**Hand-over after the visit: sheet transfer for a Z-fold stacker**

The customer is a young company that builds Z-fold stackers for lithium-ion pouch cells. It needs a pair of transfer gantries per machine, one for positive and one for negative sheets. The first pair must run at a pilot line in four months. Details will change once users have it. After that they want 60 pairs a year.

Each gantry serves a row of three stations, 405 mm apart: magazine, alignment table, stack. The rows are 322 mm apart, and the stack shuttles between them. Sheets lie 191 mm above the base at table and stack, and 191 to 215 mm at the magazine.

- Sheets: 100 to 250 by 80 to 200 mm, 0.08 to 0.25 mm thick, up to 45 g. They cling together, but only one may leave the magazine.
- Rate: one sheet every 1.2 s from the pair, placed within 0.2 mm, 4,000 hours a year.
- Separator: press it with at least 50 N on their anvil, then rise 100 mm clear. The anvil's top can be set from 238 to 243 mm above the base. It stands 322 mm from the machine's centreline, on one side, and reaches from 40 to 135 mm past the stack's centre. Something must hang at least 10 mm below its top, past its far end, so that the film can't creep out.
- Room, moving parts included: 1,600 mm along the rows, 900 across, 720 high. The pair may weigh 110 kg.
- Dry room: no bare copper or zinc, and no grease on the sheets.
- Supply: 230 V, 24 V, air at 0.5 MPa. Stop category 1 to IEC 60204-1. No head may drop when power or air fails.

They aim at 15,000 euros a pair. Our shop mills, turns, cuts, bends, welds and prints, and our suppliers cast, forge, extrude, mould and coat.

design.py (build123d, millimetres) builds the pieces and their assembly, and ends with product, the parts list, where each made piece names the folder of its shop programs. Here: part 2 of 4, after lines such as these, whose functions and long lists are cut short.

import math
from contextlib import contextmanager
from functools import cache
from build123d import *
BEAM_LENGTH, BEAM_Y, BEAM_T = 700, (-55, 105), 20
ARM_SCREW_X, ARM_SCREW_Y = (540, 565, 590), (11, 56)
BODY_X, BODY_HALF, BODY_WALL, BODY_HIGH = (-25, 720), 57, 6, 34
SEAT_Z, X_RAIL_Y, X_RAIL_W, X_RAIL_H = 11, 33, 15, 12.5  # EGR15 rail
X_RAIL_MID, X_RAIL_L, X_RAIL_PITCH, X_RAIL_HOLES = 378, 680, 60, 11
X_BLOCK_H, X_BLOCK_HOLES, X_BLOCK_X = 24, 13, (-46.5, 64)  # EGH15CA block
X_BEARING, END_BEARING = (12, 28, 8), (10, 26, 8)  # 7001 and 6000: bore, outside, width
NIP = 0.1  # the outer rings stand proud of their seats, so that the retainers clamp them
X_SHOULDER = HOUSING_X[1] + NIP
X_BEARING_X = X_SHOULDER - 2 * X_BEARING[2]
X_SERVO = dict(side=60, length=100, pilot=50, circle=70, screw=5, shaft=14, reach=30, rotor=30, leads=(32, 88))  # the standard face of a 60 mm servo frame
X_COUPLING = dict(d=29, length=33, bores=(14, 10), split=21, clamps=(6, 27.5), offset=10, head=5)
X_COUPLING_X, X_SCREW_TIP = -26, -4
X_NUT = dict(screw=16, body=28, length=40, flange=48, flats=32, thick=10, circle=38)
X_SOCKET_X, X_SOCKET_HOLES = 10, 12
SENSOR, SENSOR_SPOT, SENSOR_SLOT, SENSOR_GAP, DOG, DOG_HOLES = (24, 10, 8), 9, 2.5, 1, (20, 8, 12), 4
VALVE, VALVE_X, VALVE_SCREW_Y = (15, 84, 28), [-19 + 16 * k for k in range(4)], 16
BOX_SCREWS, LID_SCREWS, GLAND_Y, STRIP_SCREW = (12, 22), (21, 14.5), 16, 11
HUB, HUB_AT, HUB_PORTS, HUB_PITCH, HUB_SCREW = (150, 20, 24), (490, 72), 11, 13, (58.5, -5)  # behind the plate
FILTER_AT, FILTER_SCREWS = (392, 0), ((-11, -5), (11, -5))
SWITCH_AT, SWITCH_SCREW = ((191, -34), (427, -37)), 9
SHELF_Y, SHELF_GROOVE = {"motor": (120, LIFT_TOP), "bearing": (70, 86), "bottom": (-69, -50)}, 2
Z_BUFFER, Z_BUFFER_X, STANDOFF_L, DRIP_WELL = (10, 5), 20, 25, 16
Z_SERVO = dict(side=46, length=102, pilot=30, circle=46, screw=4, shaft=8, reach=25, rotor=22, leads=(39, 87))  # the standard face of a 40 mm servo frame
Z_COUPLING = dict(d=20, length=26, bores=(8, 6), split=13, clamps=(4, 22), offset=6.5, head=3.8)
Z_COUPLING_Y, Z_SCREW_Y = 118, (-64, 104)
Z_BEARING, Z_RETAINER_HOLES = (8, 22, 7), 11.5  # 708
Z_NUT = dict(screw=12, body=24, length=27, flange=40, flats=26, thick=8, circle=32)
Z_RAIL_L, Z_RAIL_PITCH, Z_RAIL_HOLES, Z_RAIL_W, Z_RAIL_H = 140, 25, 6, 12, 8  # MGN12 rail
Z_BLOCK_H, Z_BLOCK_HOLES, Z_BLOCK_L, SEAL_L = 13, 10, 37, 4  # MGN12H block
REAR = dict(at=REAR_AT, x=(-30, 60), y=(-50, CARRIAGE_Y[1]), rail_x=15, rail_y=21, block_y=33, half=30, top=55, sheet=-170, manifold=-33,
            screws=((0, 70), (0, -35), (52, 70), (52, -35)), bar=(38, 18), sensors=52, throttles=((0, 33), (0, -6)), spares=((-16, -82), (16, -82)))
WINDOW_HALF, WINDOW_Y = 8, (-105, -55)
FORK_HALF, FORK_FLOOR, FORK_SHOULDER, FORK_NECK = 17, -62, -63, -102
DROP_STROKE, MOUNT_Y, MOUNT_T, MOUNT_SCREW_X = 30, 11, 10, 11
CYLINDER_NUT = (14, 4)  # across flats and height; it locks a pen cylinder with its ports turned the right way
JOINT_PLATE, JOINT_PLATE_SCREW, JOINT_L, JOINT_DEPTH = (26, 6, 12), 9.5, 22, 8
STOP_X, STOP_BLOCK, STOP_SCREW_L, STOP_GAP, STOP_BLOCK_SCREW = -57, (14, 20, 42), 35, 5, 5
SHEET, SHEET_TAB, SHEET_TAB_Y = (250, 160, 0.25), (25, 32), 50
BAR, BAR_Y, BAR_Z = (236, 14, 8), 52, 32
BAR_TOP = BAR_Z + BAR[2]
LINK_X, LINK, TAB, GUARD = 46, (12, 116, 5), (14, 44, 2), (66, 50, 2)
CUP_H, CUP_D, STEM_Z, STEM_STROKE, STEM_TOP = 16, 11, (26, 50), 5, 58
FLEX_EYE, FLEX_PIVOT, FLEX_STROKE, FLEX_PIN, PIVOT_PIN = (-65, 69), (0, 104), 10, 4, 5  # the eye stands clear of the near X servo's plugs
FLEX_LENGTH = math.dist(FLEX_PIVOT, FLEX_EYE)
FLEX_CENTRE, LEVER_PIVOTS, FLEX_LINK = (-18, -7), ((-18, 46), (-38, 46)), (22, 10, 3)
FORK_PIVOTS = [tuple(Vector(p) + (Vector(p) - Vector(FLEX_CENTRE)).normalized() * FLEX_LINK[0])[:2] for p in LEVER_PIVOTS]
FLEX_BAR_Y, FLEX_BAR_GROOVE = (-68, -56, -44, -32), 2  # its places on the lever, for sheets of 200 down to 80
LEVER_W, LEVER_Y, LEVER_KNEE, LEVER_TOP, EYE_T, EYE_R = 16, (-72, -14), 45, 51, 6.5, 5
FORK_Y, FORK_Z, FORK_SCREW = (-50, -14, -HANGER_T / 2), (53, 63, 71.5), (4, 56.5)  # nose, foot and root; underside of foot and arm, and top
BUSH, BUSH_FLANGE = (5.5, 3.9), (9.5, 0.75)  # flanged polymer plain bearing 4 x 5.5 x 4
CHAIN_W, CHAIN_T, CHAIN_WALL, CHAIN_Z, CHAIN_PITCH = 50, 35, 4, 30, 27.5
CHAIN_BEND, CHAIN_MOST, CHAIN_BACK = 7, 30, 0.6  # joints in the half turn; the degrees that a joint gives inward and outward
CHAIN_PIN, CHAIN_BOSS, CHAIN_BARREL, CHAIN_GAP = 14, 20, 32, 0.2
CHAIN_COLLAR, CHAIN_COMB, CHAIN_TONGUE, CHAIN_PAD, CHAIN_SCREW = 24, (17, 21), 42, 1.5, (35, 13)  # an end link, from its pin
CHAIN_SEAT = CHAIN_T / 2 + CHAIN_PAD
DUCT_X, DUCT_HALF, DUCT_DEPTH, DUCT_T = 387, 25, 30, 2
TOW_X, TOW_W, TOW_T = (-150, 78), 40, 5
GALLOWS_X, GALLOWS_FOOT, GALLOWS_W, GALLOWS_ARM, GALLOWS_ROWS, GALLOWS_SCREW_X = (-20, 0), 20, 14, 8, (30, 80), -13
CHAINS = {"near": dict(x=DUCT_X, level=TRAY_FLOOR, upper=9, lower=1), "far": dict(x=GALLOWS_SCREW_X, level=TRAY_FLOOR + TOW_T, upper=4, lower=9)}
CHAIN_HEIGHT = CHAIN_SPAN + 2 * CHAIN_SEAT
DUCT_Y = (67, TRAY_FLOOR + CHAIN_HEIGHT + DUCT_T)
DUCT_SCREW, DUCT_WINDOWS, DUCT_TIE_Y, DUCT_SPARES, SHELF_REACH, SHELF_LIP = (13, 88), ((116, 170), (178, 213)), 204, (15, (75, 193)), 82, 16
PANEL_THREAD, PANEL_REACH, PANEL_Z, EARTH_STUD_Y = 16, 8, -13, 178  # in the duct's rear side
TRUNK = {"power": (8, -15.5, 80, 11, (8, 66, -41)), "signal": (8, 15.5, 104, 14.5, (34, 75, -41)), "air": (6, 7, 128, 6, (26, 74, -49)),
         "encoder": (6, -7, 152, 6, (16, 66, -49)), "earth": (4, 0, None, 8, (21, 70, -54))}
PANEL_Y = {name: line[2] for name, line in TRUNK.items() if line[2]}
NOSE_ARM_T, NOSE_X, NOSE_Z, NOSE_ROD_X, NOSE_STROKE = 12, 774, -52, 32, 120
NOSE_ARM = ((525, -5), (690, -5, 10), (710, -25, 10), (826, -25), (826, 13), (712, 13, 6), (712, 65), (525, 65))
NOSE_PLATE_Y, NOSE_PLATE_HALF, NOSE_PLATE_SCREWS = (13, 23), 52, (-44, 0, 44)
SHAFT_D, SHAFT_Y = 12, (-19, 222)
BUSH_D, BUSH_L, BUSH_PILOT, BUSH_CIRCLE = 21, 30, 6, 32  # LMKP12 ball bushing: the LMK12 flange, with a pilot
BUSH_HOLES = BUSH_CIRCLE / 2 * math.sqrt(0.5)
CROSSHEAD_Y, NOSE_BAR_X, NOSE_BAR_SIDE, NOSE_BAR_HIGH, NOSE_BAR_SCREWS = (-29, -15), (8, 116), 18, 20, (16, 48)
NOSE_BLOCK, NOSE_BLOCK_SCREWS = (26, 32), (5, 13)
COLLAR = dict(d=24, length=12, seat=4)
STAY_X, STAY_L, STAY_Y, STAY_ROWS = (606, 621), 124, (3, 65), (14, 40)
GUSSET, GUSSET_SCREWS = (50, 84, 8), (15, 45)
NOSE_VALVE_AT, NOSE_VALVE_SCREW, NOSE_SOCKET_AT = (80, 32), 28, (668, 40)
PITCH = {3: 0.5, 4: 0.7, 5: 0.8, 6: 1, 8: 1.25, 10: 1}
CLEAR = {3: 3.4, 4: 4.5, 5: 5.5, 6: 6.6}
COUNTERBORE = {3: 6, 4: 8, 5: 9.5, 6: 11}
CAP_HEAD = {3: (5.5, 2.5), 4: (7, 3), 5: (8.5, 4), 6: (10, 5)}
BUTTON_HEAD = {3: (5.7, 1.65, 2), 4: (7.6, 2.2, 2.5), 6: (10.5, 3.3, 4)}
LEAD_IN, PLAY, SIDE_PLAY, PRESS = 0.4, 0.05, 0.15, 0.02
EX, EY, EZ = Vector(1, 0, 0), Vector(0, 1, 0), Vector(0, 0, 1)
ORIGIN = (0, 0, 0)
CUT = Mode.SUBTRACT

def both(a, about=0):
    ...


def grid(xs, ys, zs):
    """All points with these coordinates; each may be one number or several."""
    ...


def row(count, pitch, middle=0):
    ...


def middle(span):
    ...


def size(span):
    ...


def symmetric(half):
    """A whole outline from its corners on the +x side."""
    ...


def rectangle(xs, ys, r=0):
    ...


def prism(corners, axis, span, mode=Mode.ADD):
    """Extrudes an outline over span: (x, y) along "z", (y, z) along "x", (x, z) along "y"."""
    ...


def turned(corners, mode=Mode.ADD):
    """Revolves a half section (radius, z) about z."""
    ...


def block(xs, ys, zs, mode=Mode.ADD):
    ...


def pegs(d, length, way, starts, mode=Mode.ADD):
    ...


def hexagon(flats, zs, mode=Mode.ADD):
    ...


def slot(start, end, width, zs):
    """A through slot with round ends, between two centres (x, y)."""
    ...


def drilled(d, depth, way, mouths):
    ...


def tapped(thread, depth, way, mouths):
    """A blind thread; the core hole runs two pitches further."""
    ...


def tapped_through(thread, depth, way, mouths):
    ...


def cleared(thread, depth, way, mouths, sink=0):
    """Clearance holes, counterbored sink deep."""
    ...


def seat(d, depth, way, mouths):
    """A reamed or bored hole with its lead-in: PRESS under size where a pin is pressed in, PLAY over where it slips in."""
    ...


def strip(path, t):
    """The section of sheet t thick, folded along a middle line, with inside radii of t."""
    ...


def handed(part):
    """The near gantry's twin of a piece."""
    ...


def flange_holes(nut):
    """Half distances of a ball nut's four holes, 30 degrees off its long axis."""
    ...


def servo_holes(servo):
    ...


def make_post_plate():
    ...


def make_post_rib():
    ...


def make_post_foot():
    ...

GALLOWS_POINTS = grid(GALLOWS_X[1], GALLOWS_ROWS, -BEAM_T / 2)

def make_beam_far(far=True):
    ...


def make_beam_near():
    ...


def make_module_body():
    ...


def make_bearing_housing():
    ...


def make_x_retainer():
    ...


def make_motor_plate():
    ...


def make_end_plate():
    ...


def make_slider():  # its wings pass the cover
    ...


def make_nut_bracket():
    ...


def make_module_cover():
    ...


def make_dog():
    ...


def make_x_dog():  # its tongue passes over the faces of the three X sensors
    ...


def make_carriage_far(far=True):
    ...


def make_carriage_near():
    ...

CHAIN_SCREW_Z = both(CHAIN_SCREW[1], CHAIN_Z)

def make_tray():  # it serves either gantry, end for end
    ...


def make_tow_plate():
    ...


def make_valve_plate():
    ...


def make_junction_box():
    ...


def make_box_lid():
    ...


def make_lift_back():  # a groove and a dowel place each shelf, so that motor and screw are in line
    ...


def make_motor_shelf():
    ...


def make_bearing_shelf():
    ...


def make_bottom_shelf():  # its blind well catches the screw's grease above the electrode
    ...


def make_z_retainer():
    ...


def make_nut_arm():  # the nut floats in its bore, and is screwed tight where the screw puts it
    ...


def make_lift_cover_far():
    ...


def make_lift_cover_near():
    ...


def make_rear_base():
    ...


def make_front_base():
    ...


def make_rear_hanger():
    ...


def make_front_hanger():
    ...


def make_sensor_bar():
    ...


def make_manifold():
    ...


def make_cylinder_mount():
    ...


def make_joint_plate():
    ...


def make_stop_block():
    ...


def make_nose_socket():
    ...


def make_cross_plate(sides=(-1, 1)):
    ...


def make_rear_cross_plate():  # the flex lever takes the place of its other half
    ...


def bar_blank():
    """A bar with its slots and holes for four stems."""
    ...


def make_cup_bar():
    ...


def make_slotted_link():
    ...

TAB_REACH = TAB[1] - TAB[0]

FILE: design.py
SHEET_SENSORS = ((LINK_X, TAB_REACH - BAR_Y), (-LINK_X, TAB_REACH - BAR_Y))


def make_sensor_tab():
    wide, long, thick = TAB
    with BuildPart() as part:
        prism(rectangle(both(wide / 2), (-wide / 2, long - wide / 2), 3), "z", (0, thick))
        slot((0, 0), (0, TAB_REACH), CLEAR[3], (0, thick))
    return part.part


GUARD_X = (REAR["half"] + 2, REAR["half"] + 2 + GUARD[0])


def make_guard_plate():
    rear, front = GUARD_X
    near, far = -BAR[1] / 2, GUARD[1]
    with BuildPart() as part:
        prism([(rear, near + 16), (LINK_X - 8, near + 16, 2), (LINK_X - 8, near, 2), (LINK_X + 8, near, 2), (LINK_X + 8, near + 16, 2), (front, near + 16, 3),
               (front, far - 8), (front - 8, far), (rear, far, 3)], "z", (0, GUARD[2]))
        cleared(3, GUARD[2], EZ, [(LINK_X, 0, 0)])
    return part.part


def make_flex_fork():
    (nose, foot, root), (low, under, top) = FORK_Y, FORK_Z
    with BuildPart() as part:
        prism([(root, low), (root, top), (nose, top, 3), (nose, under, 3), (foot, under, 3.5), (foot, low)], "x", both(LEVER_W / 2))
        tapped_through(3, LEVER_W, -EX, [(LEVER_W / 2, *p) for p in FORK_PIVOTS])
        cleared(3, root - foot, EY, grid(both(FORK_SCREW[0]), foot, FORK_SCREW[1]))
    return part.part


LEVER_SOLE = BAR_TOP - FLEX_BAR_GROOVE


def make_flex_lever():
    (tip, tail), (y, z) = LEVER_Y, FLEX_EYE
    with BuildPart() as part:
        prism([(tail, LEVER_SOLE, 2), (tail, LEVER_TOP, 3), (y + EYE_R, LEVER_TOP, 4), (y + EYE_R, z + EYE_R, 4.5), (y - EYE_R, z + EYE_R, 4.5),
               (y - EYE_R, LEVER_TOP, 4), (tip, LEVER_KNEE), (tip, LEVER_SOLE)], "x", both(LEVER_W / 2))
        for cheek in ((-LEVER_W / 2, -EYE_T / 2), (EYE_T / 2, LEVER_W / 2)):
            block(cheek, LEVER_Y, (LEVER_TOP, z + EYE_R), CUT)
        seat(BUSH[0], EYE_T, -EX, [(EYE_T / 2, y, z)])
        tapped_through(3, LEVER_W, -EX, [(LEVER_W / 2, *p) for p in LEVER_PIVOTS])
        tapped(4, 8, EZ, grid(0, FLEX_BAR_Y, LEVER_SOLE))
    return part.part


def make_flex_link():
    long, wide, thick = FLEX_LINK
    with BuildPart() as part:
        with BuildSketch():
            SlotCenterPoint((long / 2, 0), (long, 0), wide)
        extrude(amount=thick)
        seat(BUSH[0], thick, EZ, grid((0, long), 0, 0))
    return part.part


def make_flex_bar():  # its groove holds it square to the lever
    with BuildPart() as part:
        bar_blank()
        block(both((LEVER_W + PLAY) / 2), both(BAR[1] / 2), (BAR[2] - FLEX_BAR_GROOVE, BAR[2]), CUT)
        cleared(4, BAR[2], EZ, [ORIGIN])
    return part.part


# ================================================================ cable duct (origin on the beam's back)
DUCT_PATH = symmetric([(DUCT_HALF - DUCT_T / 2, -DUCT_T), (DUCT_HALF - DUCT_T / 2, DUCT_T / 2 - DUCT_DEPTH)])
SHELF_PATH = [(-DUCT_HALF, DUCT_Y[1] - DUCT_T / 2), (DUCT_HALF - DUCT_T / 2, DUCT_Y[1] - DUCT_T / 2), (DUCT_HALF - DUCT_T / 2, DUCT_Y[1] - SHELF_LIP)]
SHELF_SCREW_POINTS = grid(CHAINS["near"]["x"] - DUCT_X, DUCT_Y[1], [z + BEAM_T for z in CHAIN_SCREW_Z])


def make_duct_channel_far():
    with BuildPart() as part:
        prism(strip(DUCT_PATH, DUCT_T), "y", DUCT_Y)
        drilled(8, DUCT_T, EZ, grid(both(DUCT_SCREW[0]), DUCT_SCREW[1], -DUCT_DEPTH))  # key access to the two screws
        drilled(5, DUCT_T, EZ, grid(both(DUCT_SCREW[0]), DUCT_TIE_Y, -DUCT_DEPTH))
        drilled(2.5, DUCT_T, EZ, grid(both(DUCT_SPARES[0]), DUCT_SPARES[1], -DUCT_DEPTH))
        drilled(PANEL_THREAD + 0.2, DUCT_T, EX, grid(-DUCT_HALF, PANEL_Y.values(), PANEL_Z))
        cleared(6, DUCT_T, EX, [(-DUCT_HALF, EARTH_STUD_Y, PANEL_Z)])
    return part.part


def make_duct_channel_near():
    return handed(make_duct_channel_far())


def make_duct_plate():
    with BuildPart() as part:
        block(both(DUCT_HALF), DUCT_Y, (-DUCT_T, 0))
        for window in DUCT_WINDOWS:
            prism(rectangle(both(DUCT_HALF - 5), window, 2), "z", (-DUCT_T, 0), CUT)
        cleared(4, DUCT_T, -EZ, grid(both(DUCT_SCREW[0]), DUCT_SCREW[1], 0))
    return part.part


def make_chain_shelf_far():
    with BuildPart() as part:
        prism(strip(SHELF_PATH, DUCT_T), "z", (0, SHELF_REACH))
        cleared(4, DUCT_T, -EY, SHELF_SCREW_POINTS)
    return part.part


def make_chain_shelf_near():
    return handed(make_chain_shelf_far())


GALLOWS_UNDER = CHAINS["far"]["level"] + CHAIN_HEIGHT
GALLOWS_SCREWS = grid(GALLOWS_SCREW_X, GALLOWS_UNDER + GALLOWS_ARM, CHAIN_SCREW_Z)


def make_chain_post():
    (back, face), top, tip = both(GALLOWS_W / 2, -BEAM_T / 2), GALLOWS_UNDER + GALLOWS_ARM, CHAIN_Z + TOW_W / 2
    with BuildPart() as part:
        prism([(GALLOWS_FOOT, back), (top, back, 3), (top, tip), (GALLOWS_UNDER, tip), (GALLOWS_UNDER, face, 7), (GALLOWS_FOOT, face)], "x", GALLOWS_X)
        cleared(5, size(GALLOWS_X), EX, [(GALLOWS_X[0], y, z) for _, y, z in GALLOWS_POINTS], sink=5.5)
        cleared(4, GALLOWS_ARM, -EY, GALLOWS_SCREWS)
    return part.part


# ================================================================ nose lift
NOSE_ARM_Z = (-BEAM_T - NOSE_ARM_T, -BEAM_T)


def make_nose_arm():
    with BuildPart() as part:
        prism(NOSE_ARM, "z", NOSE_ARM_Z)
        cleared(6, NOSE_ARM_T, EZ, grid(ARM_SCREW_X, ARM_SCREW_Y, NOSE_ARM_Z[0]), sink=6.5)
        cleared(5, NOSE_ARM_T, -EZ, grid(middle(STAY_X), STAY_ROWS, NOSE_ARM_Z[1]), sink=5.5)
        tapped(5, 12, -EY, grid([NOSE_X + x for x in NOSE_PLATE_SCREWS], NOSE_PLATE_Y[0], middle(NOSE_ARM_Z)))
        tapped(3, 8, EZ, grid(both(X_SOCKET_HOLES, NOSE_SOCKET_AT[0]), NOSE_SOCKET_AT[1], NOSE_ARM_Z[0]))
    return part.part


GUSSET_Y = STAY_Y[1] - GUSSET[2] / 2


def make_stay():
    low, high = STAY_Y
    with BuildPart() as part:
        prism([(low, 0), (high, 0), (high, -STAY_L, 3), (low, -STAY_L, 3)], "x", (0, size(STAY_X)))
        tapped(5, 12, -EZ, grid(size(STAY_X) / 2, STAY_ROWS, 0))
        cleared(3, size(STAY_X), -EX, grid(size(STAY_X), GUSSET_Y, [-z for z in GUSSET_SCREWS]), sink=3)
        tapped(3, 8, -EX, grid(size(STAY_X), NOSE_VALVE_AT[1], both(NOSE_VALVE_SCREW, -NOSE_VALVE_AT[0])))
    return part.part


def make_stay_gusset():
    wide, long, thick = GUSSET
    with BuildPart() as part:
        prism([(0, 0), (0, -long), (-3, -long), (-wide, -4), (-wide, 0)], "y", both(thick / 2))
        tapped(3, 10, -EX, grid(0, 0, [-z for z in GUSSET_SCREWS]))
    return part.part


NOSE_PLATE_T = size(NOSE_PLATE_Y)
NOSE_PLATE_ROW = middle(NOSE_ARM_Z) - NOSE_Z
BUSH_SCREW_X = [x for at in both(NOSE_ROD_X) for x in both(BUSH_HOLES, at)]


def make_nose_plate():
    with BuildPart() as part:
        prism(rectangle(both(NOSE_PLATE_HALF), (-18, NOSE_ARM_Z[1] - NOSE_Z), 2), "y", (0, NOSE_PLATE_T))
        seat(BUSH_D, NOSE_PLATE_T, -EY, grid(both(NOSE_ROD_X), NOSE_PLATE_T, 0))
        tapped_through(4, NOSE_PLATE_T, EY, grid(BUSH_SCREW_X, 0, both(BUSH_HOLES)))
        tapped_through(10, NOSE_PLATE_T, EY, [ORIGIN])
        cleared(5, NOSE_PLATE_T, -EY, grid(NOSE_PLATE_SCREWS, NOSE_PLATE_T, NOSE_PLATE_ROW), sink=4)
    return part.part


SHAFT_SEAT = CROSSHEAD_Y[1] - SHAFT_Y[0]


def make_crosshead():
    thick = size(CROSSHEAD_Y)
    with BuildPart() as part:
        prism(rectangle((-NOSE_ROD_X - 12, NOSE_BAR_SCREWS[1] + 6), both(10), 2), "y", (0, thick))
        seat(SHAFT_D, SHAFT_SEAT, -EY, grid(both(NOSE_ROD_X), thick, 0))
        cleared(5, thick, EY, grid(both(NOSE_ROD_X), 0, 0), sink=5.5)
        tapped_through(5, thick, EY, [ORIGIN])
        tapped_through(4, thick, EY, grid(NOSE_BAR_SCREWS, 0, 0))
    return part.part


def make_nose_bar():
    with BuildPart() as part:
        block(NOSE_BAR_X, (-NOSE_BAR_SIDE / 2, 0), both(NOSE_BAR_SIDE / 2))
        block(NOSE_BAR_X, (-NOSE_BAR_HIGH, 0), both(NOSE_BAR_SIDE / 2 - 0.5))
        tapped(3, 5, -EZ, grid((56, 78), -NOSE_BAR_SIDE / 4, NOSE_BAR_SIDE / 2))
        cleared(4, NOSE_BAR_HIGH, EY, grid(NOSE_BAR_SCREWS, -NOSE_BAR_HIGH, 0), sink=8)
        tapped(3, 8, -EX, grid(NOSE_BAR_X[1], [-y for y in NOSE_BLOCK_SCREWS], 0))
        tapped(3, 6, -EY, grid(row(3, 18, 86), 0, 0))
    return part.part


NOSE_BLOCK_NECK = 14


def make_nose_block():
    long, high = NOSE_BLOCK
    with BuildPart() as part:
        prism([(0, 0), (long, 0), (long, -high), (9, -high), (9, -NOSE_BAR_SIDE, 4.5), (0, -NOSE_BAR_SIDE)], "z", both(NOSE_BAR_SIDE / 2))
        prism(rectangle((1.5 - high, -1.5), both(6), 3.5), "x", (NOSE_BLOCK_NECK, long), CUT)
        cleared(3, NOSE_BLOCK_NECK, EX, grid(0, [-y for y in NOSE_BLOCK_SCREWS], 0))
        drilled(2.5, 4, -EZ, [(x, y, NOSE_BAR_SIDE / 2) for x, y in ((4.5, -9), (19, -12), (19, -23))])
    return part.part


def make_collar():  # it only keeps its shaft from dropping out: the cylinder ends the stroke
    r, long, deep = COLLAR["d"] / 2, COLLAR["length"], COLLAR["seat"]
    with BuildPart() as part:
        turned([(SHAFT_D / 2, 0), (r - 2, 0), (r - 2, deep), (r, deep), (r, long - 1), (r - 1, long), (CLEAR[6] / 2, long), (CLEAR[6] / 2, deep), (SHAFT_D / 2, deep)])
    return part.part


# ================================================================ bought: fasteners
def make_cap_screw(d, length):
    head, key = CAP_HEAD[d]
    with BuildPart() as part:
        turned([(0, -length), (0.39 * d, -length), (d / 2, 0.12 * d - length), (d / 2, 0), (head / 2, 0), (head / 2, 0.9 * d), (head / 2 - 0.1 * d, d), (0, d)])
        hexagon(key, (0.45 * d, d), CUT)
    return part.part


def make_button_screw(d, length):
    head, high, key = BUTTON_HEAD[d]
    with BuildPart() as part:
        turned([(0, -length), (0.39 * d, -length), (d / 2, 0.12 * d - length), (d / 2, 0), (head / 2, 0), (head / 2, 0.15 * high),
                (0.45 * head, 0.45 * high), (0.26 * head, high), (0, high)])
        hexagon(key, (0.35 * high, high), CUT)
    return part.part


THIN_NUT = {5: (8, 2.5), 6: (10, 3)}  # ISO 4035: across flats, height


def make_nut(thread, flats, high):
    with BuildPart() as part:
        hexagon(flats, (0, high))
        drilled(thread, high, EZ, [ORIGIN])
    return part.part


NYLON_NUT = {3: (5.5, 2.4, 4), 4: (7, 3.2, 5)}  # ISO 10511: across flats, height of the hexagon, height


def make_nylon_nut(thread):
    flats, hexagon_high, high = NYLON_NUT[thread]
    with BuildPart() as part:
        hexagon(flats, (0, hexagon_high))
        turned([(0, hexagon_high), (0.475 * flats, hexagon_high), (0.4 * flats, high), (0, high)])
        drilled(thread, high, EZ, [ORIGIN])
    return part.part


def make_stud(d, length):  # its flush head is left out
    with BuildPart() as part:
        turned([(0, 0), (d / 2, 0), (d / 2, length - 0.12 * d), (0.39 * d, length), (0, length)])
    return part.part


def make_set_screw(d, length):
    with BuildPart() as part:
        turned([(0, -length), (0.39 * d, -length), (d / 2, 0.12 * d - length), (d / 2, 0), (0, 0)])
        hexagon(d / 2, (-1.2, 0), CUT)
    return part.part


LINK_SHOULDER, EYE_SHOULDER, SHOULDER_THREAD = 4, 16, 6


def make_shoulder_screw(length):
    """Its shoulder stands on z = 0."""
    r = FLEX_PIN / 2
    with BuildPart() as part:
        turned([(0, -SHOULDER_THREAD), (1.2, -SHOULDER_THREAD), (1.5, 0.3 - SHOULDER_THREAD), (1.5, 0), (r, 0), (r, length), (3, length), (3, length + 2.7), (2.7, length + 3), (0, length + 3)])
        hexagon(2, (length + 1.2, length + 3), CUT)
    return part.part


def make_standoff():
    with BuildPart() as part:
        hexagon(7, (0, STANDOFF_L))
        pegs(4, 6, -EZ, [ORIGIN])
        drilled(4, 8, -EZ, [(0, 0, STANDOFF_L)])
    return part.part


def make_dowel(d, length):
    with BuildPart() as part:
        turned([(0, 0), (0.4 * d, 0), (d / 2, 0.1 * d), (d / 2, length - 0.1 * d), (0.4 * d, length), (0, length)])
    return part.part


# ================================================================ bought: drives and guides
FLANGE_T, LEAD_REACH, PLUG_D, PLUG_L, PLUG_THREAD = 7, 64, 15, 12, 6  # M15 motor connectors


def lead_mouths(servo):
    return grid(0, servo["side"] / 2 + LEAD_REACH, [-z for z in servo["leads"]])


def make_servo(servo):
    """Flange on z = 0, shaft toward +z, leads toward +y."""
    half, long = servo["side"] / 2, servo["length"]
    holes = servo_holes(servo)

    def octagon(half, corner):
        return symmetric([(half - corner, -half), (half, corner - half), (half, half - corner), (half - corner, half)])

    with BuildPart() as part:
        prism(octagon(half, 3), "z", (-FLANGE_T, 0))
        prism(octagon(half - 0.6, 10), "z", (-long, -FLANGE_T))
        prism(octagon(half, 10), "z", (26 - long, -FLANGE_T))
        prism(octagon(half, 10), "z", (-long, 24.5 - long))  # encoder cap
        drilled(CAP_HEAD[servo["screw"]][0] + 1.5, long - FLANGE_T, EZ, grid(holes, holes, -long))
        cleared(servo["screw"], FLANGE_T, -EZ, grid(holes, holes, 0))
        pegs(servo["pilot"] - 0.02, 2.5, EZ, [ORIGIN])
        for z in servo["leads"]:
            block(both(6), (half, half + 5), both(7, -z))
            pegs(5, LEAD_REACH, EY, [(0, half, -z)])
            pegs(9, 8, EY, [(0, half + LEAD_REACH - 20, -z)])
            pegs(PLUG_D + 2, 13, EY, [(0, half + LEAD_REACH - 13, -z)])
        drilled(PLUG_D, PLUG_THREAD + 1, -EY, lead_mouths(servo))
        drilled(servo["shaft"] + PLAY, long - 24, -EZ, [(0, 0, 2.5)])
        drilled(servo["rotor"] + 1, long - 49, -EZ, [(0, 0, -14.5)])
    return part.part


def make_rotor(servo):
    r, core, long = servo["shaft"] / 2, servo["rotor"] / 2, servo["length"]
    with BuildPart() as part:
        turned([(0, 26.6 - long), (r, 26.6 - long), (r, 35 - long), (core, 35 - long), (core, -15), (r, -15), (r, servo["reach"] - 0.5), (r - 0.5, servo["reach"]), (0, servo["reach"])])
    return part.part


def make_lead_plug():
    r = PLUG_D / 2
    with BuildPart() as part:
        turned([(0, -PLUG_THREAD), (r, -PLUG_THREAD), (r, 0), (r + 1, 0), (r + 1, 6), (r - 2, PLUG_L), (0, PLUG_L)])
    return part.part


def make_coupling(coupling):  # its discs and slits are left out, and each clamp screw is only its recess and key socket
    r, long, split = coupling["d"] / 2, coupling["length"], coupling["split"]
    first, second = (d / 2 for d in coupling["bores"])
    with BuildPart() as part:
        turned([(first, 0), (r, 0), (r, split - 3), (r - 2, split - 3), (r - 2, split + 1), (r, split + 1), (r, long), (second, long), (second, split + 0.5), (first, split + 0.5)])
        drilled(coupling["head"], r, EY, grid(coupling["offset"], r / 3, coupling["clamps"]))
        drilled(coupling["head"] / 2, 2, -EY, grid(coupling["offset"], r / 3, coupling["clamps"]))
    return part.part


def make_ring(bore, outside, wide):  # a bearing is two plain rings, without balls and seals
    with BuildPart() as part:
        turned(rectangle((bore / 2, outside / 2), (0, wide)))
    return part.part


def make_lock_nut(thread, flats, long):  # the set screw that locks it is left out
    with BuildPart() as part:
        hexagon(flats, (1, long))
        pegs(thread + 4, 1, EZ, [ORIGIN])
        drilled(thread, long, EZ, [ORIGIN])
    return part.part


X_LOCK_NUT, Z_LOCK_NUT = (12, 17, 7), (8, 13, 6)
Z_JOURNAL_Y = (SHELF_Y["bearing"][0] - NIP, SHELF_Y["bearing"][0] - NIP + 2 * Z_BEARING[2])


def make_x_screw():  # the ball track is left plain
    tip, nut, end = X_COUPLING["bores"][1] / 2, X_BEARING_X - X_LOCK_NUT[2], BODY_X[1]
    journal, r, tail = X_BEARING[0] / 2, X_NUT["screw"] / 2, END_BEARING[0] / 2
    with BuildPart() as part:
        turned([(0, X_SCREW_TIP), (tip - 0.5, X_SCREW_TIP), (tip, X_SCREW_TIP + 0.5), (tip, nut), (journal, nut), (journal, X_SHOULDER), (r, X_SHOULDER), (r, end - 2), (r - 1, end - 2), (r - 1, end),
                (tail, end), (tail, end + END_BEARING[2] - 0.5), (tail - 0.5, end + END_BEARING[2]), (0, end + END_BEARING[2])])
    return part.part


def make_z_screw():  # the ball track is left plain
    tip, journal, r = Z_COUPLING["bores"][1] / 2, Z_BEARING[0] / 2, Z_NUT["screw"] / 2
    (low, top), nut = Z_SCREW_Y, Z_JOURNAL_Y[1] + Z_LOCK_NUT[2]
    with BuildPart() as part:
        turned([(0, low), (r - 1, low), (r, low + 1), (r, Z_JOURNAL_Y[0]), (journal, Z_JOURNAL_Y[0]), (journal, nut), (tip, nut), (tip, top - 0.5), (tip - 0.5, top), (0, top)])
    return part.part


def make_ball_nut(nut):
    wide, high = flange_holes(nut)
    with BuildPart() as part:
        pegs(nut["flange"], nut["thick"], EZ, [ORIGIN])
        block(both(nut["flange"]), both(nut["flats"] / 2), (0, nut["thick"]), Mode.INTERSECT)
        pegs(nut["body"] - 0.03, nut["length"], -EZ, [ORIGIN])
        drilled(nut["screw"] + PLAY, nut["length"] + nut["thick"], -EZ, [(0, 0, nut["thick"])])
        cleared(4, nut["thick"], EZ, grid(both(wide), both(high), 0))
    return part.part


def rail_section(wide, high, play=0):
    """A profile rail with a ball track in each flank."""
    half = wide / 2 + play
    return symmetric([(half, 0), (half, high - 4.5 - play), (half - 1.2, high - 3.6 - play), (half - 1.2, high - 2.6 - play), (half, high - 1.7 - play), (half, high + play)])


X_RAIL_SEAT, Z_RAIL_SEAT = 7.2, 3.5


def make_x_rail():
    holes = grid(row(X_RAIL_HOLES, X_RAIL_PITCH), 0, X_RAIL_H)
    with BuildPart() as part:
        prism(rail_section(X_RAIL_W, X_RAIL_H), "x", both(X_RAIL_L / 2))
        drilled(CLEAR[4], X_RAIL_H, -EZ, holes)
        drilled(7.5, X_RAIL_H - X_RAIL_SEAT, -EZ, holes)
    return part.part


def make_x_block():
    with BuildPart() as part:
        block(both(19.5), both(17), (4.5, X_BLOCK_H))
        block(both(28.4), both(16.5), (4.5, X_BLOCK_H - 0.8))
        prism(rail_section(X_RAIL_W, X_RAIL_H, PLAY), "x", both(29), CUT)
        drilled(4, 6.5, -EZ, grid(both(X_BLOCK_HOLES), both(X_BLOCK_HOLES), X_BLOCK_H))
    return part.part


def make_z_rail():
    holes = grid(row(Z_RAIL_HOLES, Z_RAIL_PITCH), 0, Z_RAIL_H)
    with BuildPart() as part:
        prism(rail_section(Z_RAIL_W, Z_RAIL_H), "x", both(Z_RAIL_L / 2))
        drilled(3.5, Z_RAIL_H, -EZ, holes)
        drilled(6, Z_RAIL_H - Z_RAIL_SEAT, -EZ, holes)
    return part.part


RETURN_TUBES = grid(-Z_BLOCK_L / 2, both(Z_BLOCK_HOLES), 5.8)

def make_z_block():
    with BuildPart() as part:
        block(both(Z_BLOCK_L / 2), both(13.5), (3, Z_BLOCK_H))
        prism(rail_section(Z_RAIL_W, Z_RAIL_H, PLAY), "x", both(Z_BLOCK_L), CUT)
        drilled(3, Z_BLOCK_L, EX, RETURN_TUBES)
        drilled(3, 4.2, -EZ, grid(both(Z_BLOCK_HOLES), both(Z_BLOCK_HOLES), Z_BLOCK_H))
    return part.part


def make_block_caps():
    """Both end caps with their seals, joined by the two ball return tubes."""
    with BuildPart() as part:
        block(both(Z_BLOCK_L / 2 + SEAL_L), both(13.3), (3, Z_BLOCK_H - 0.2))
        block(both(Z_BLOCK_L / 2), both(14), (0, Z_BLOCK_H), CUT)
        pegs(3, Z_BLOCK_L, EX, RETURN_TUBES)
        prism(rail_section(Z_RAIL_W, Z_RAIL_H, PLAY), "x", both(Z_BLOCK_L), CUT)
    return part.part


def make_buffer(d, long):
    with BuildPart() as part:
        turned([(0, -6), (2, -6), (2, 0), (d / 2, 0), (d / 2, 0.7 * long), (0.36 * d, long), (0, long)])
    return part.part


def make_bush():
    """Its flange lies on z = 0."""
    (d, long), (flange, thick), bore = BUSH, BUSH_FLANGE, FLEX_PIN + PLAY
    with BuildPart() as part:
        turned([(bore / 2, 0), (flange / 2, 0), (flange / 2, thick), ((d + PRESS) / 2, thick), ((d + PRESS) / 2, long), (bore / 2, long)])
    return part.part


def make_stop_screw():
    with BuildPart() as part:
        turned([(0, 0), (2.2, 0), (3, 1), (3, STOP_SCREW_L), (0, STOP_SCREW_L)])
        hexagon(10, (STOP_SCREW_L, STOP_SCREW_L + 4))
    return part.part


def make_ball_bush():
    with BuildPart() as part:
        prism(rectangle(both(16), both(16), 3), "z", (0, 6))
        pegs(BUSH_D - 0.02, BUSH_L, EZ, [(0, 0, -BUSH_PILOT)])
        drilled(SHAFT_D + 0.02, BUSH_L, EZ, [(0, 0, -BUSH_PILOT)])
        cleared(4, 6, -EZ, grid(both(BUSH_HOLES), both(BUSH_HOLES), 6), sink=3)
    return part.part


def make_guide_shaft():
    r, long = SHAFT_D / 2 - 0.01, size(SHAFT_Y)
    with BuildPart() as part:
        turned([(0, 0), (r - 0.5, 0), (r, 0.5), (r, long - 0.5), (r - 0.5, long), (0, long)])
        drilled(5, 12, EZ, [ORIGIN])
        drilled(6, 12, -EZ, [(0, 0, long)])
    return part.part


# ================================================================ bought: pneumatics
NOSE_L, ROD_D, PISTON_L, CAP_L = 10, 5, 10, 16
REED = (4, 6, 8)  # a cylinder's switch: out from the barrel, across, and along


def make_cylinder(cylinder):  # its seals and port valves are left out
    """A pen cylinder: nose shoulder on z = 0, rod toward -z, ports toward +y."""
    r, long = cylinder["d"] / 2, cylinder["length"]
    with BuildPart() as part:
        turned([(0, -NOSE_L), (5, -NOSE_L), (5, 0), (r + 0.8, 0), (r + 0.8, CAP_L), (r, CAP_L), (r, long - CAP_L), (r + 0.8, long - CAP_L), (r + 0.8, long - 1.5), (r - 1, long), (0, long)])
        hexagon(2 * r + 2, (long - CAP_L - 5, long - CAP_L))
        pegs(9, r + 7, EY, grid(0, 0, (CAP_L / 2, long - CAP_L / 2)))
        for z in cylinder.get("switches", ()):
            block((-r - REED[0], 0), both(REED[1] / 2), both(REED[2] / 2, z))
        drilled(ROD_D + PLAY, CAP_L + NOSE_L, EZ, [(0, 0, -NOSE_L)])
        drilled(cylinder["bore"], cylinder["stroke"] + PISTON_L, EZ, [(0, 0, CAP_L)])
    return part.part


def make_piston_rod(cylinder, tip, retracted):
    """Its tip lies tip under the nose shoulder."""
    r, piston = cylinder["bore"] / 2 - PLAY, CAP_L + cylinder["stroke"] * retracted
    with BuildPart() as part:
        turned([(0, -tip), (ROD_D / 2, -tip), (ROD_D / 2, piston), (r, piston), (r, piston + PISTON_L), (0, piston + PISTON_L)])
    return part.part


DROP_SHOULDER, NOSE_SHOULDER = MOUNT_Y + MOUNT_T / 2 + CYLINDER_NUT[1], NOSE_PLATE_Y[1] + CYLINDER_NUT[1]
DROP_TIP = DROP_SHOULDER - (FORK_FLOOR + JOINT_PLATE[1] + JOINT_L - JOINT_DEPTH)
NOSE_TIP = NOSE_SHOULDER - (CROSSHEAD_Y[1] + JOINT_L - JOINT_DEPTH)


def make_floating_joint():
    with BuildPart() as part:
        turned([(0, -5.5), (2.5, -5.5), (2.5, 0), (6, 0), (6, 10), (4, 12), (4, 15), (0, 15)])
        hexagon(9, (15, JOINT_L))
        drilled(5, JOINT_DEPTH + 1.5, -EZ, [(0, 0, JOINT_L)])
    return part.part


FLEX_BARREL, FLEX_BORE, FLEX_ROOM, FLEX_SWITCHES = (8, 50), 10, 22, (27, 37)


def make_flex_cylinder():
    """Tail eye on the origin, rod toward +z."""
    with BuildPart() as part:
        prism(symmetric([(5, -5, 4.5), (5, FLEX_BARREL[0])]), "x", both(WINDOW_HALF - 2 * SIDE_PLAY))
        turned([(0, FLEX_BARREL[0]), (6, FLEX_BARREL[0]), (6, 42), (7, 42), (7, FLEX_BARREL[1]), (0, FLEX_BARREL[1])])
        for z in FLEX_SWITCHES:
            block((0, 6 + REED[0]), both(REED[1] / 2), both(REED[2] / 2, z))
        drilled(PIVOT_PIN + PLAY, 2 * WINDOW_HALF, EX, [(-WINDOW_HALF, 0, 0)])
        drilled(FLEX_BORE, FLEX_STROKE + PISTON_L, EZ, [(0, 0, FLEX_ROOM)])
        drilled(4 + PLAY, FLEX_BARREL[1] - FLEX_ROOM, -EZ, [(0, 0, FLEX_BARREL[1])])
    return part.part


def make_flex_rod():
    piston, r, neck = FLEX_ROOM + FLEX_STROKE, FLEX_BORE / 2 - PLAY, FLEX_LENGTH - 13
    with BuildPart() as part:
        turned([(0, piston), (r, piston), (r, piston + PISTON_L), (2, piston + PISTON_L), (2, neck), (0, neck)])
        prism(symmetric([(4.5, neck), (4.5, FLEX_LENGTH + 4.5, 4)]), "x", both(EYE_SHOULDER / 2))
        block(both(EYE_T / 2 + BUSH_FLANGE[1] + SIDE_PLAY), both(5), (neck + 4, FLEX_LENGTH + 5), CUT)
        drilled(FLEX_PIN + PLAY, EYE_SHOULDER, EX, [(-EYE_SHOULDER / 2, 0, FLEX_LENGTH)])
    return part.part


def make_stem_sleeve():
    with BuildPart() as part:
        turned(rectangle((1.8, 3), STEM_Z))
    return part.part


STEM_SHANK, STEM_HEAD = 4.4, 4.8  # both ends pass the 4.9 core of an M6 nut
BARB, BARB_BORE, BARB_REACH, STEM_PORT_Z = 2.2, 1.4, 7, STEM_TOP + 3  # for hose of 3 x 2


def make_stem_plunger():
    shoulder, r, shank, head = STEM_Z[0] - STEM_STROKE, 1.8 - PLAY / 2, STEM_SHANK / 2, STEM_HEAD / 2
    with BuildPart() as part:
        barb = [(shank - 0.2, CUP_H - 5), (head, CUP_H - 3), (shank, CUP_H - 3)]
        turned([(1, CUP_H - 5), *barb, (shank, shoulder), (r, shoulder), (r, STEM_Z[1]), (head, STEM_Z[1]), (head, STEM_TOP), (1, STEM_TOP)])
        drilled(3, 4, -EZ, [(0, 0, STEM_TOP)])
    return part.part


def make_stem_fitting(*ways):
    """A swivel fitting on a stem, with a barb along each way."""
    level = STEM_PORT_Z - STEM_TOP
    with BuildPart() as part:
        turned([(0, -3), (1.5, -3), (1.5, 0), (2.5, 0), (2.5, level + 1.5), (1.5, level + 2.5), (0, level + 2.5)])
        for way in ways:
            pegs(BARB, BARB_REACH, way, [(0, 0, level)])
        drilled(BARB_BORE + 0.4, level + 4, EZ, [(0, 0, -3)])
        for way in ways:
            drilled(BARB_BORE, BARB_REACH, way, [(0, 0, level)])
    return part.part


def make_cup():
    r = CUP_D / 2
    with BuildPart() as part:
        turned([(r - 0.6, 0), (r, 0), (r, 1), (r - 1, 3), (r, 4.5), (r, CUP_H - 4), (r - 1.5, CUP_H), (STEM_SHANK / 2, CUP_H), (STEM_SHANK / 2, CUP_H - 5), (1, CUP_H - 5), (1, 2.5)])
    return part.part


def make_sheet(*corners):
    """An electrode, with a tab near each of these corners (end, side)."""
    (long, wide, thick), (tab_l, tab_w) = SHEET, SHEET_TAB
    with BuildPart() as part:
        block(both(long / 2), both(wide / 2), (-thick, 0))
        for end, side in corners:
            block(both(tab_l / 2, end * (long + tab_l) / 2), both(tab_w / 2, side * SHEET_TAB_Y), (-thick, 0))
    return part.part


FITTING_L = 10


def make_fitting(thread):
    with BuildPart() as part:
        turned([(0, -4), (thread / 2, -4), (thread / 2, 0), (thread / 2 + 1.5, 0), (thread / 2 + 1.5, FITTING_L - 2), (thread / 2 + 0.5, FITTING_L - 2), (thread / 2 + 0.5, FITTING_L), (0, FITTING_L)])
        drilled(thread - 2.5, FITTING_L + 4, EZ, [(0, 0, -4)])
    return part.part


TWIN_BARBS = (3, 7.5)


def make_twin_elbow():
    """A swivel fitting with two barbs toward -x."""
    with BuildPart() as part:
        turned([(0, -4), (2.5, -4), (2.5, 0), (3.5, 0), (3.5, FITTING_L), (0, FITTING_L)])
        pegs(BARB, BARB_REACH + 1, -EX, grid(0, 0, TWIN_BARBS))
        drilled(2.5, FITTING_L + 3, EZ, [(0, 0, -4)])
        drilled(BARB_BORE, BARB_REACH + 1, -EX, grid(0, 0, TWIN_BARBS))
    return part.part


THROTTLE_Z, THROTTLE_REACH, THROTTLE_H = 9, 11, 23


def make_throttle():
    with BuildPart() as part:
        turned([(0, -5), (2.5, -5), (2.5, 0), (5, 0), (5, 15), (2, 15), (2, 18), (4, 18), (4, THROTTLE_H), (0, THROTTLE_H)])
        pegs(8, 2 * THROTTLE_REACH, EY, [(0, -THROTTLE_REACH, THROTTLE_Z)])
    return part.part


def make_valve():  # its spool, air ways and gasket are left out
    """A valve or ejector station: solenoid at the top, working ports below."""
    wide, high, deep = VALVE
    with BuildPart() as part:
        block(both(wide / 2), (-high / 2, 20), (0, deep))
        block(both(wide / 2 - 0.6), (20, 21), (0, deep - 0.6))
        block(both(wide / 2), (21, high / 2), (0, deep))
        block(both(wide / 2 - 2), (high / 2, high / 2 + 5), (8, 20))
        cleared(3, deep, -EZ, grid(0, both(VALVE_SCREW_Y), deep), sink=4)
        drilled(7, 1.5, -EZ, grid(0, (-34, -25, -6, 5), deep))
        drilled(2.5, 4, EZ, [ORIGIN])
    return part.part


FILTER_T = 20


def make_filter():
    with BuildPart() as part:
        block(both(15), (-30, 24), (0, FILTER_T - 6))
        pegs(22, FILTER_T + 8, EZ, grid(0, (-18, 9), 0))
        pegs(24, 22, EY, [(0, 28, 15)])
        pegs(20, 4, EY, [(0, 24, 15)])
        block((8, 24), (32, 46), (8, 22))
        cleared(3, FILTER_T + 8, -EZ, [(x, y, FILTER_T + 8) for x, y in FILTER_SCREWS], sink=14)
    return part.part


SWITCH = (17, 34, 13)


def make_vacuum_switch():
    wide, high, deep = SWITCH
    with BuildPart() as part:
        prism(rectangle(both(wide / 2), (0, deep), 1), "y", both(high / 2))
        pegs(10, 22, EY, [(0, high / 2, deep / 2)])
        pegs(9, 9, EX, [(wide / 2, high / 2 - 5, deep / 2)])  # setting knob
        cleared(3, deep, -EZ, grid(0, both(SWITCH_SCREW), deep), sink=3)
    return part.part


NOSE_VALVE = (76, 40, 10)
NOSE_INLET = (0, NOSE_VALVE[1] / 2, NOSE_VALVE[2] / 2)


def make_nose_valve():
    long, high, deep = NOSE_VALVE
    with BuildPart() as part:
        prism(rectangle(both(long / 2), both(high / 2), 2), "z", (0, deep))
        cleared(3, deep, -EZ, grid(both(NOSE_VALVE_SCREW), 0, deep), sink=4)
        drilled(5, 5, -EY, [NOSE_INLET])
    return part.part


# ================================================================ bought: electrics
SENSOR_SEAT = 4.5


def make_sensor():
    """It senses near its +x tip, and is set along its slot."""
    long, wide, high = SENSOR
    ends = both(SENSOR_SLOT)
    with BuildPart() as part:
        prism(rectangle(both(long / 2), both(wide / 2), 1), "z", (0, high))
        slot((ends[0], 0), (ends[1], 0), CLEAR[3], (0, high))
        slot((ends[0], 0), (ends[1], 0), COUNTERBORE[3], (SENSOR_SEAT, high))
        drilled(4, 0.2, -EZ, [(SENSOR_SPOT, 0, high)])
    return part.part


def make_sheet_sensor():
    with BuildPart() as part:
        block(both(6), both(10), (-24, 0))
        drilled(3, 7, -EZ, [ORIGIN])
    return part.part


def make_sensor_socket():
    with BuildPart() as part:
        block(both(X_SOCKET_HOLES + 5), both(5), (0, SENSOR[2]))
        pegs(10, 8, EZ, [(0, 0, SENSOR[2])])
        cleared(3, SENSOR[2], -EZ, grid(both(X_SOCKET_HOLES), 0, SENSOR[2]), sink=SENSOR[2] - SENSOR_SEAT)
    return part.part


def make_grommet():
    xs, ys = both(DUCT_HALF - 5), DUCT_WINDOWS[1]
    with BuildPart() as part:
        prism(rectangle(xs, ys, 2), "z", (-DUCT_T, 0))
        for zs in ((-DUCT_T - 1, -DUCT_T), (0, 1)):
            prism(rectangle((xs[0] - 1, xs[1] + 1), (ys[0] - 1, ys[1] + 1), 3), "z", zs)
        prism(rectangle((xs[0] + 1, xs[1] - 1), (ys[0] + 1, ys[1] - 1), 1), "z", (-DUCT_T - 1, 1), CUT)
    return part.part


LUG_T, LUG_L, LUG_WIRE = 1, 14, 2


def make_earth_lug(thread):
    with BuildPart() as part:
        pegs(2 * thread - 0.5, LUG_T, EZ, [ORIGIN])
        block((-LUG_L, 0), both(2), (0, LUG_T))
        block((-LUG_L, -7), both(2), (0, 2 * LUG_WIRE))
        drilled(thread + 0.4, LUG_T, EZ, [ORIGIN])
    return part.part


PANEL_NUT = (19, 3)


def make_panel_socket(d, long):
    """It bears on the wall at z = 0, and its mouth looks along +z."""
    with BuildPart() as part:
        hexagon(PANEL_NUT[0], (0, PANEL_NUT[1]))
        pegs(PANEL_THREAD, PANEL_REACH, -EZ, [ORIGIN])
        pegs(d, long, EZ, [ORIGIN])
        drilled(d - 4, long - PANEL_NUT[1], -EZ, [(0, 0, long)])
    return part.part


HUB_PORT_X, HUB_INLET_Y, HUB_INLET_L, HUB_PLUG_REACH = row(HUB_PORTS, HUB_PITCH), 2, 12, (20, 8)
HUB_PORT_POINTS = grid(HUB_PORT_X, HUB[1] / 2, 0)


def make_sensor_hub():
    """Its ports look along +y, and its multicore comes in from -x."""
    long, high, deep = HUB
    with BuildPart() as part:
        block(both(long / 2), both(high / 2), both(deep / 2))
        pegs(14, HUB_INLET_L, -EX, [(-long / 2, HUB_INLET_Y, 0)])
        drilled(8, 6, -EY, HUB_PORT_POINTS)
        cleared(3, deep, EZ, grid(both(HUB_SCREW[0]), HUB_SCREW[1], -deep / 2))
    return part.part


def make_hub_plug():
    """An angled plug; its cable leaves along +x."""
    high, out = HUB_PLUG_REACH
    with BuildPart() as part:
        turned([(0, -5), (4, -5), (4, 0), (5, 0), (5, 8), (4.5, 8), (4.5, high + 3.5), (3.5, high + 4.5), (0, high + 4.5)])
        pegs(7, out, EX, [(0, 0, high)])
    return part.part


def make_terminal_strip():
    with BuildPart() as part:
        block(both(STRIP_SCREW + 4), both(5), (0, 3))
        block(both(STRIP_SCREW - 3.5), both(7), (0, 12))
        cleared(3, 3, EZ, grid(both(STRIP_SCREW), 0, 0))
    return part.part


GLAND_L = 13


def make_gland():
    with BuildPart() as part:
        hexagon(13, (0, 4))
        turned([(0, -5), (5, -5), (5, 4), (6, 4), (6, GLAND_L - 2), (4.5, GLAND_L), (0, GLAND_L)])
        drilled(6.5, GLAND_L + 5, EZ, [(0, 0, -5)])
    return part.part


def chain_shell(span, eye, pin):
    """A length of closed chain along x that bends toward +y, with eyes at its rear end, pins at its front end, or both."""
    (rear, front), high, wide = span, CHAIN_T / 2, CHAIN_W / 2
    cheek = CHAIN_WALL / 2
    inner = wide - cheek
    back, bend = (high * math.tan(math.radians(a / 2)) for a in (CHAIN_BACK, CHAIN_MOST))
    prism([(rear + back * eye, -high), (front - back * pin, -high), (front, 0), (front - bend * pin, high), (rear + bend * eye, high), (rear, 0)], "z", both(wide))
    if pin:
        for side in (-1, 1):
            drilled(CHAIN_BOSS + 2 * CHAIN_GAP, cheek + CHAIN_GAP, -side * EZ, [(front, 0, side * wide)])
        pegs(CHAIN_BARREL, 2 * (inner - CHAIN_GAP), EZ, [(front, 0, CHAIN_GAP - inner)])
        pegs(CHAIN_PIN, CHAIN_W, EZ, [(front, 0, -wide)])
    if eye:
        drilled(CHAIN_BARREL + 2 * CHAIN_GAP, 2 * inner, EZ, [(rear, 0, -inner)])
        pegs(CHAIN_BOSS, cheek, EZ, grid(rear, 0, (-wide, inner)))
        drilled(CHAIN_PIN + 2 * PLAY, CHAIN_W, EZ, [(rear, 0, -wide)])
    block((rear - high, front + high), both(high - CHAIN_WALL), both(wide - CHAIN_WALL), CUT)


def make_chain_link():
    with BuildPart() as part:
        chain_shell((0, CHAIN_PITCH), True, True)
    return part.part


def make_chain_end(way):
    """An end link that reaches this way along x from its hinge, with a tongue for two screws and a grip for the five lines."""
    along = lambda *xs: sorted(way * x for x in xs)
    inside = CHAIN_T / 2 - CHAIN_WALL
    with BuildPart() as part:
        chain_shell(along(0, CHAIN_COLLAR), way > 0, way < 0)
        block(along(CHAIN_WALL, CHAIN_COLLAR), (-CHAIN_SEAT, -CHAIN_T / 2), both(CHAIN_W / 2))
        block(along(CHAIN_COLLAR, CHAIN_TONGUE), (-CHAIN_SEAT, -inside), both(CHAIN_W / 2))
        block(along(*CHAIN_COMB), both(inside), both(CHAIN_W / 2 - CHAIN_WALL))
        for d, lane, *_ in TRUNK.values():
            drilled(d, size(CHAIN_COMB), way * EX, [(way * CHAIN_COMB[0], 0, lane)])
        cleared(4, CHAIN_SEAT - inside, EY, grid(way * CHAIN_SCREW[0], -CHAIN_SEAT, both(CHAIN_SCREW[1])))
    return part.part


# ================================================================ parts list
ALU, SHEET_ALU, STEEL, STAINLESS = "aluminium 6061-T6", "aluminium 5052-H32", "mild steel S235", "stainless steel 304"
ANODISED, PAINTED = "aluminium", "#d2d2d2 paint"
DYED = "#c8966e anodised aluminium"  # a metal-free organic dye, sealed: copper is kept away from the electrodes

MADE = {
    "Post plate": (make_post_plate, STEEL, PAINTED),
    "Post rib": (make_post_rib, STEEL, PAINTED),
    "Post foot": (make_post_foot, STEEL, PAINTED),
    "Beam far": (make_beam_far, ALU, ANODISED),
    "Beam near": (make_beam_near, ALU, ANODISED),
    "Module body": (make_module_body, "aluminium 6063-T6", ANODISED),
    "Bearing housing": (make_bearing_housing, ALU, ANODISED),
    "X retainer": (make_x_retainer, STAINLESS, "stainless steel"),
    "Motor plate": (make_motor_plate, ALU, ANODISED),
    "End plate": (make_end_plate, ALU, ANODISED),
    "Slider": (make_slider, ALU, ANODISED),
    "Nut bracket": (make_nut_bracket, ALU, ANODISED),
    "Module cover": (make_module_cover, SHEET_ALU, ANODISED),
    "Dog": (make_dog, STEEL, "nickel"),
    "Carriage plate far": (make_carriage_far, ALU, ANODISED),
    "Carriage plate near": (make_carriage_near, ALU, ANODISED),
    "Tray": (make_tray, SHEET_ALU, ANODISED),
    "Tow plate": (make_tow_plate, SHEET_ALU, ANODISED),
    "Valve plate": (make_valve_plate, ALU, ANODISED),
    "Junction box": (make_junction_box, ALU, ANODISED),
    "Box lid": (make_box_lid, SHEET_ALU, ANODISED),
    "Lift back": (make_lift_back, ALU, ANODISED),
    "Motor shelf": (make_motor_shelf, ALU, ANODISED),
    "Bearing shelf": (make_bearing_shelf, ALU, ANODISED),
    "Bottom shelf": (make_bottom_shelf, ALU, ANODISED),
    "Z retainer": (make_z_retainer, STAINLESS, "stainless steel"),
    "Nut arm": (make_nut_arm, ALU, ANODISED),
    "Lift cover far": (make_lift_cover_far, SHEET_ALU, ANODISED),
    "Lift cover near": (make_lift_cover_near, SHEET_ALU, ANODISED),
    "Rear base": (make_rear_base, ALU, ANODISED),
    "Front base": (make_front_base, ALU, ANODISED),
    "Rear hanger": (make_rear_hanger, ALU, ANODISED),
    "Front hanger": (make_front_hanger, ALU, ANODISED),
    "Sensor bar": (make_sensor_bar, ALU, ANODISED),
    "Manifold": (make_manifold, ALU, ANODISED),
    "Cylinder mount": (make_cylinder_mount, ALU, ANODISED),
    "Joint plate": (make_joint_plate, ALU, ANODISED),
    "Stop block": (make_stop_block, ALU, ANODISED),
    "Nose socket": (make_nose_socket, ALU, ANODISED),
    "Cross plate": (make_cross_plate, ALU, ANODISED),
    "Rear cross plate": (make_rear_cross_plate, ALU, ANODISED),
    "Cup bar": (make_cup_bar, ALU, ANODISED),
    "Slotted link": (make_slotted_link, ALU, ANODISED),
    "Sensor tab": (make_sensor_tab, SHEET_ALU, ANODISED),
    "Guard plate": (make_guard_plate, SHEET_ALU, ANODISED),
    "Flex fork": (make_flex_fork, ALU, ANODISED),
    "Flex lever": (make_flex_lever, ALU, ANODISED),
    "Flex link": (make_flex_link, SHEET_ALU, ANODISED),
    "Flex bar": (make_flex_bar, ALU, ANODISED),
    "Duct channel far": (make_duct_channel_far, "steel DC01", PAINTED),
    "Duct channel near": (make_duct_channel_near, "steel DC01", PAINTED),
    "Duct plate": (make_duct_plate, "steel DC01", PAINTED),
    "Chain shelf far": (make_chain_shelf_far, "steel DC01", PAINTED),
    "Chain shelf near": (make_chain_shelf_near, "steel DC01", PAINTED),
    "Chain post": (make_chain_post, ALU, ANODISED),
    "Nose arm": (make_nose_arm, ALU, ANODISED),
    "Stay": (make_stay, ALU, ANODISED),
    "Stay gusset": (make_stay_gusset, ALU, ANODISED),
    "Nose plate": (make_nose_plate, ALU, ANODISED),
    "Crosshead": (make_crosshead, ALU, ANODISED),
    "Nose bar": (make_nose_bar, ALU, DYED),
    "Nose block": (make_nose_block, ALU, ANODISED),
    "Collar": (make_collar, ALU, ANODISED),
    "X dog": (make_x_dog, STEEL, "nickel"),
}


def thread(male, d, start, end, pitch=None):
    return {"male": male, "d": d, "pitch": pitch or PITCH[d], "from": list(start), "to": list(end)}


def on_axis(male, d, start, end, pitch=None):
    return [thread(male, d, (0, 0, start), (0, 0, end), pitch)]


def inserts(d, depth, way, mouths, pitch=None):
    return [thread(False, d, p, Vector(p) + way * depth, pitch) for p in mouths]


def unit(name, grams, finish="steel", material="steel", **more):
    return {"bought": name, "grams": grams, "finish": finish, "material": material, **more}


def panel_socket(name, d, long, grams):
    return lambda: make_panel_socket(d, long), unit(f"{name}, for an M16 panel hole", grams, "nickel", "brass", threads=on_axis(True, PANEL_THREAD, 0, -PANEL_REACH, 1.5))


def electrode(tabs):
    return unit(f"electrode sheet 250 x 160 x 0.25, {tabs}", 35, "#d6d6d6 paint", "aluminium", prop=True)


X_MOTOR = "AC servo motor 400 W 1.27 N m 3000 rpm, 60 frame, 17-bit encoder"
Z_MOTOR = "AC servo motor 100 W 0.32 N m 3000 rpm, 40 frame, 17-bit encoder, 24 V brake 0.32 N m"
X_BALL_SCREW, Z_BALL_SCREW = "ball screw 16 x 20 with flanged nut, ends machined", "ball screw 12 x 10 with flanged nut, end machined"
X_GUIDE, Z_GUIDE = "profile rail size 15 (EGR15) with EGH15CA blocks", "miniature profile rail size 12 (MGN12) with MGN12H block"
X_THRUST, Z_THRUST = "angular contact ball bearing 7001, 12 x 28 x 8", "angular contact ball bearing 708, 8 x 22 x 7"
DROP_AIR = "air cylinder, bore 16, stroke 30, double-acting, 0.5 MPa, with pilot check valve"
FLEX_AIR = "air cylinder, bore 10, stroke 10, double-acting, 0.5 MPa, with bushed tail eye, clevis and two position switches"
NOSE_AIR = "air cylinder, bore 12, stroke 120, double-acting, 0.5 MPa, with meter-out throttles, pilot check valve and two position switches"
CHAIN = "closed cable chain 50 x 35, pitch 27.5, least bend radius 52, with end links"
STEM = "sprung suction cup stem M6, stroke 5, inner spring 2 N"
MOTOR_GREY, DARK, CHAIN_GREY = "#c6c6c6 paint", "#3a3a3a plastic", "#d4d4d4 plastic"
PLATED = "nickel steel"  # zinc is kept away from the electrodes
X_BLOCK_POINTS = grid(both(X_BLOCK_HOLES), both(X_BLOCK_HOLES), X_BLOCK_H)
Z_BLOCK_POINTS = grid(both(Z_BLOCK_HOLES), both(Z_BLOCK_HOLES), Z_BLOCK_H)

BOUGHT = {
    "X servo": (lambda: make_servo(X_SERVO), unit(X_MOTOR, 900, MOTOR_GREY, "aluminium", threads=inserts(PLUG_D, PLUG_THREAD + 1, -EY, lead_mouths(X_SERVO), 1))),
    "X rotor": (lambda: make_rotor(X_SERVO), unit(X_MOTOR, 350)),
    "Z servo": (lambda: make_servo(Z_SERVO), unit(Z_MOTOR, 620, MOTOR_GREY, "aluminium", threads=inserts(PLUG_D, PLUG_THREAD + 1, -EY, lead_mouths(Z_SERVO), 1))),
    "Z rotor": (lambda: make_rotor(Z_SERVO), unit(Z_MOTOR, 130)),
    "Lead plug": (make_lead_plug, unit("keyed M15 servo plug with screw ring, 630 V 14 A, brake and signal poles set apart", 12, DARK, "PA6", threads=on_axis(True, PLUG_D, 0, -PLUG_THREAD, 1))),
    "X coupling": (lambda: make_coupling(X_COUPLING), unit("disc coupling 29 x 33 with clamp hubs, bores 14 and 10, 6 N m", 48, ANODISED, "aluminium")),
    "Z coupling": (lambda: make_coupling(Z_COUPLING), unit("disc coupling 20 x 26 with clamp hubs, bores 8 and 6, 2 N m", 18, ANODISED, "aluminium")),
    "X ball screw": (make_x_screw, unit(X_BALL_SCREW, 1080, threads=on_axis(True, 12, X_BEARING_X - X_LOCK_NUT[2], X_BEARING_X, 1))),
    "X ball nut": (lambda: make_ball_nut(X_NUT), unit(X_BALL_SCREW, 210)),
    "Z ball screw": (make_z_screw, unit(Z_BALL_SCREW, 122, threads=on_axis(True, 8, Z_JOURNAL_Y[1] + Z_LOCK_NUT[2], Z_JOURNAL_Y[1], 1))),
    "Z ball nut": (lambda: make_ball_nut(Z_NUT), unit(Z_BALL_SCREW, 115)),
    "X lock nut": (lambda: make_lock_nut(*X_LOCK_NUT), unit("bearing lock nut M12 x 1", 8, threads=on_axis(False, 12, 0, X_LOCK_NUT[2], 1))),
    "Z lock nut": (lambda: make_lock_nut(*Z_LOCK_NUT), unit("bearing lock nut M8 x 1", 4, threads=on_axis(False, 8, 0, Z_LOCK_NUT[2], 1))),
    "X bearing inner ring": (lambda: make_ring(X_BEARING[0], 17.5, X_BEARING[2]), unit(X_THRUST, 8)),
    "X bearing outer ring": (lambda: make_ring(17.5 + PLAY, *X_BEARING[1:]), unit(X_THRUST, 14)),
    "Z bearing inner ring": (lambda: make_ring(Z_BEARING[0], 13, Z_BEARING[2]), unit(Z_THRUST, 4)),
    "Z bearing outer ring": (lambda: make_ring(13 + PLAY, *Z_BEARING[1:]), unit(Z_THRUST, 8)),
    "End bearing inner ring": (lambda: make_ring(END_BEARING[0], 15.1, END_BEARING[2]), {"bought": "BEARING 6000"}),
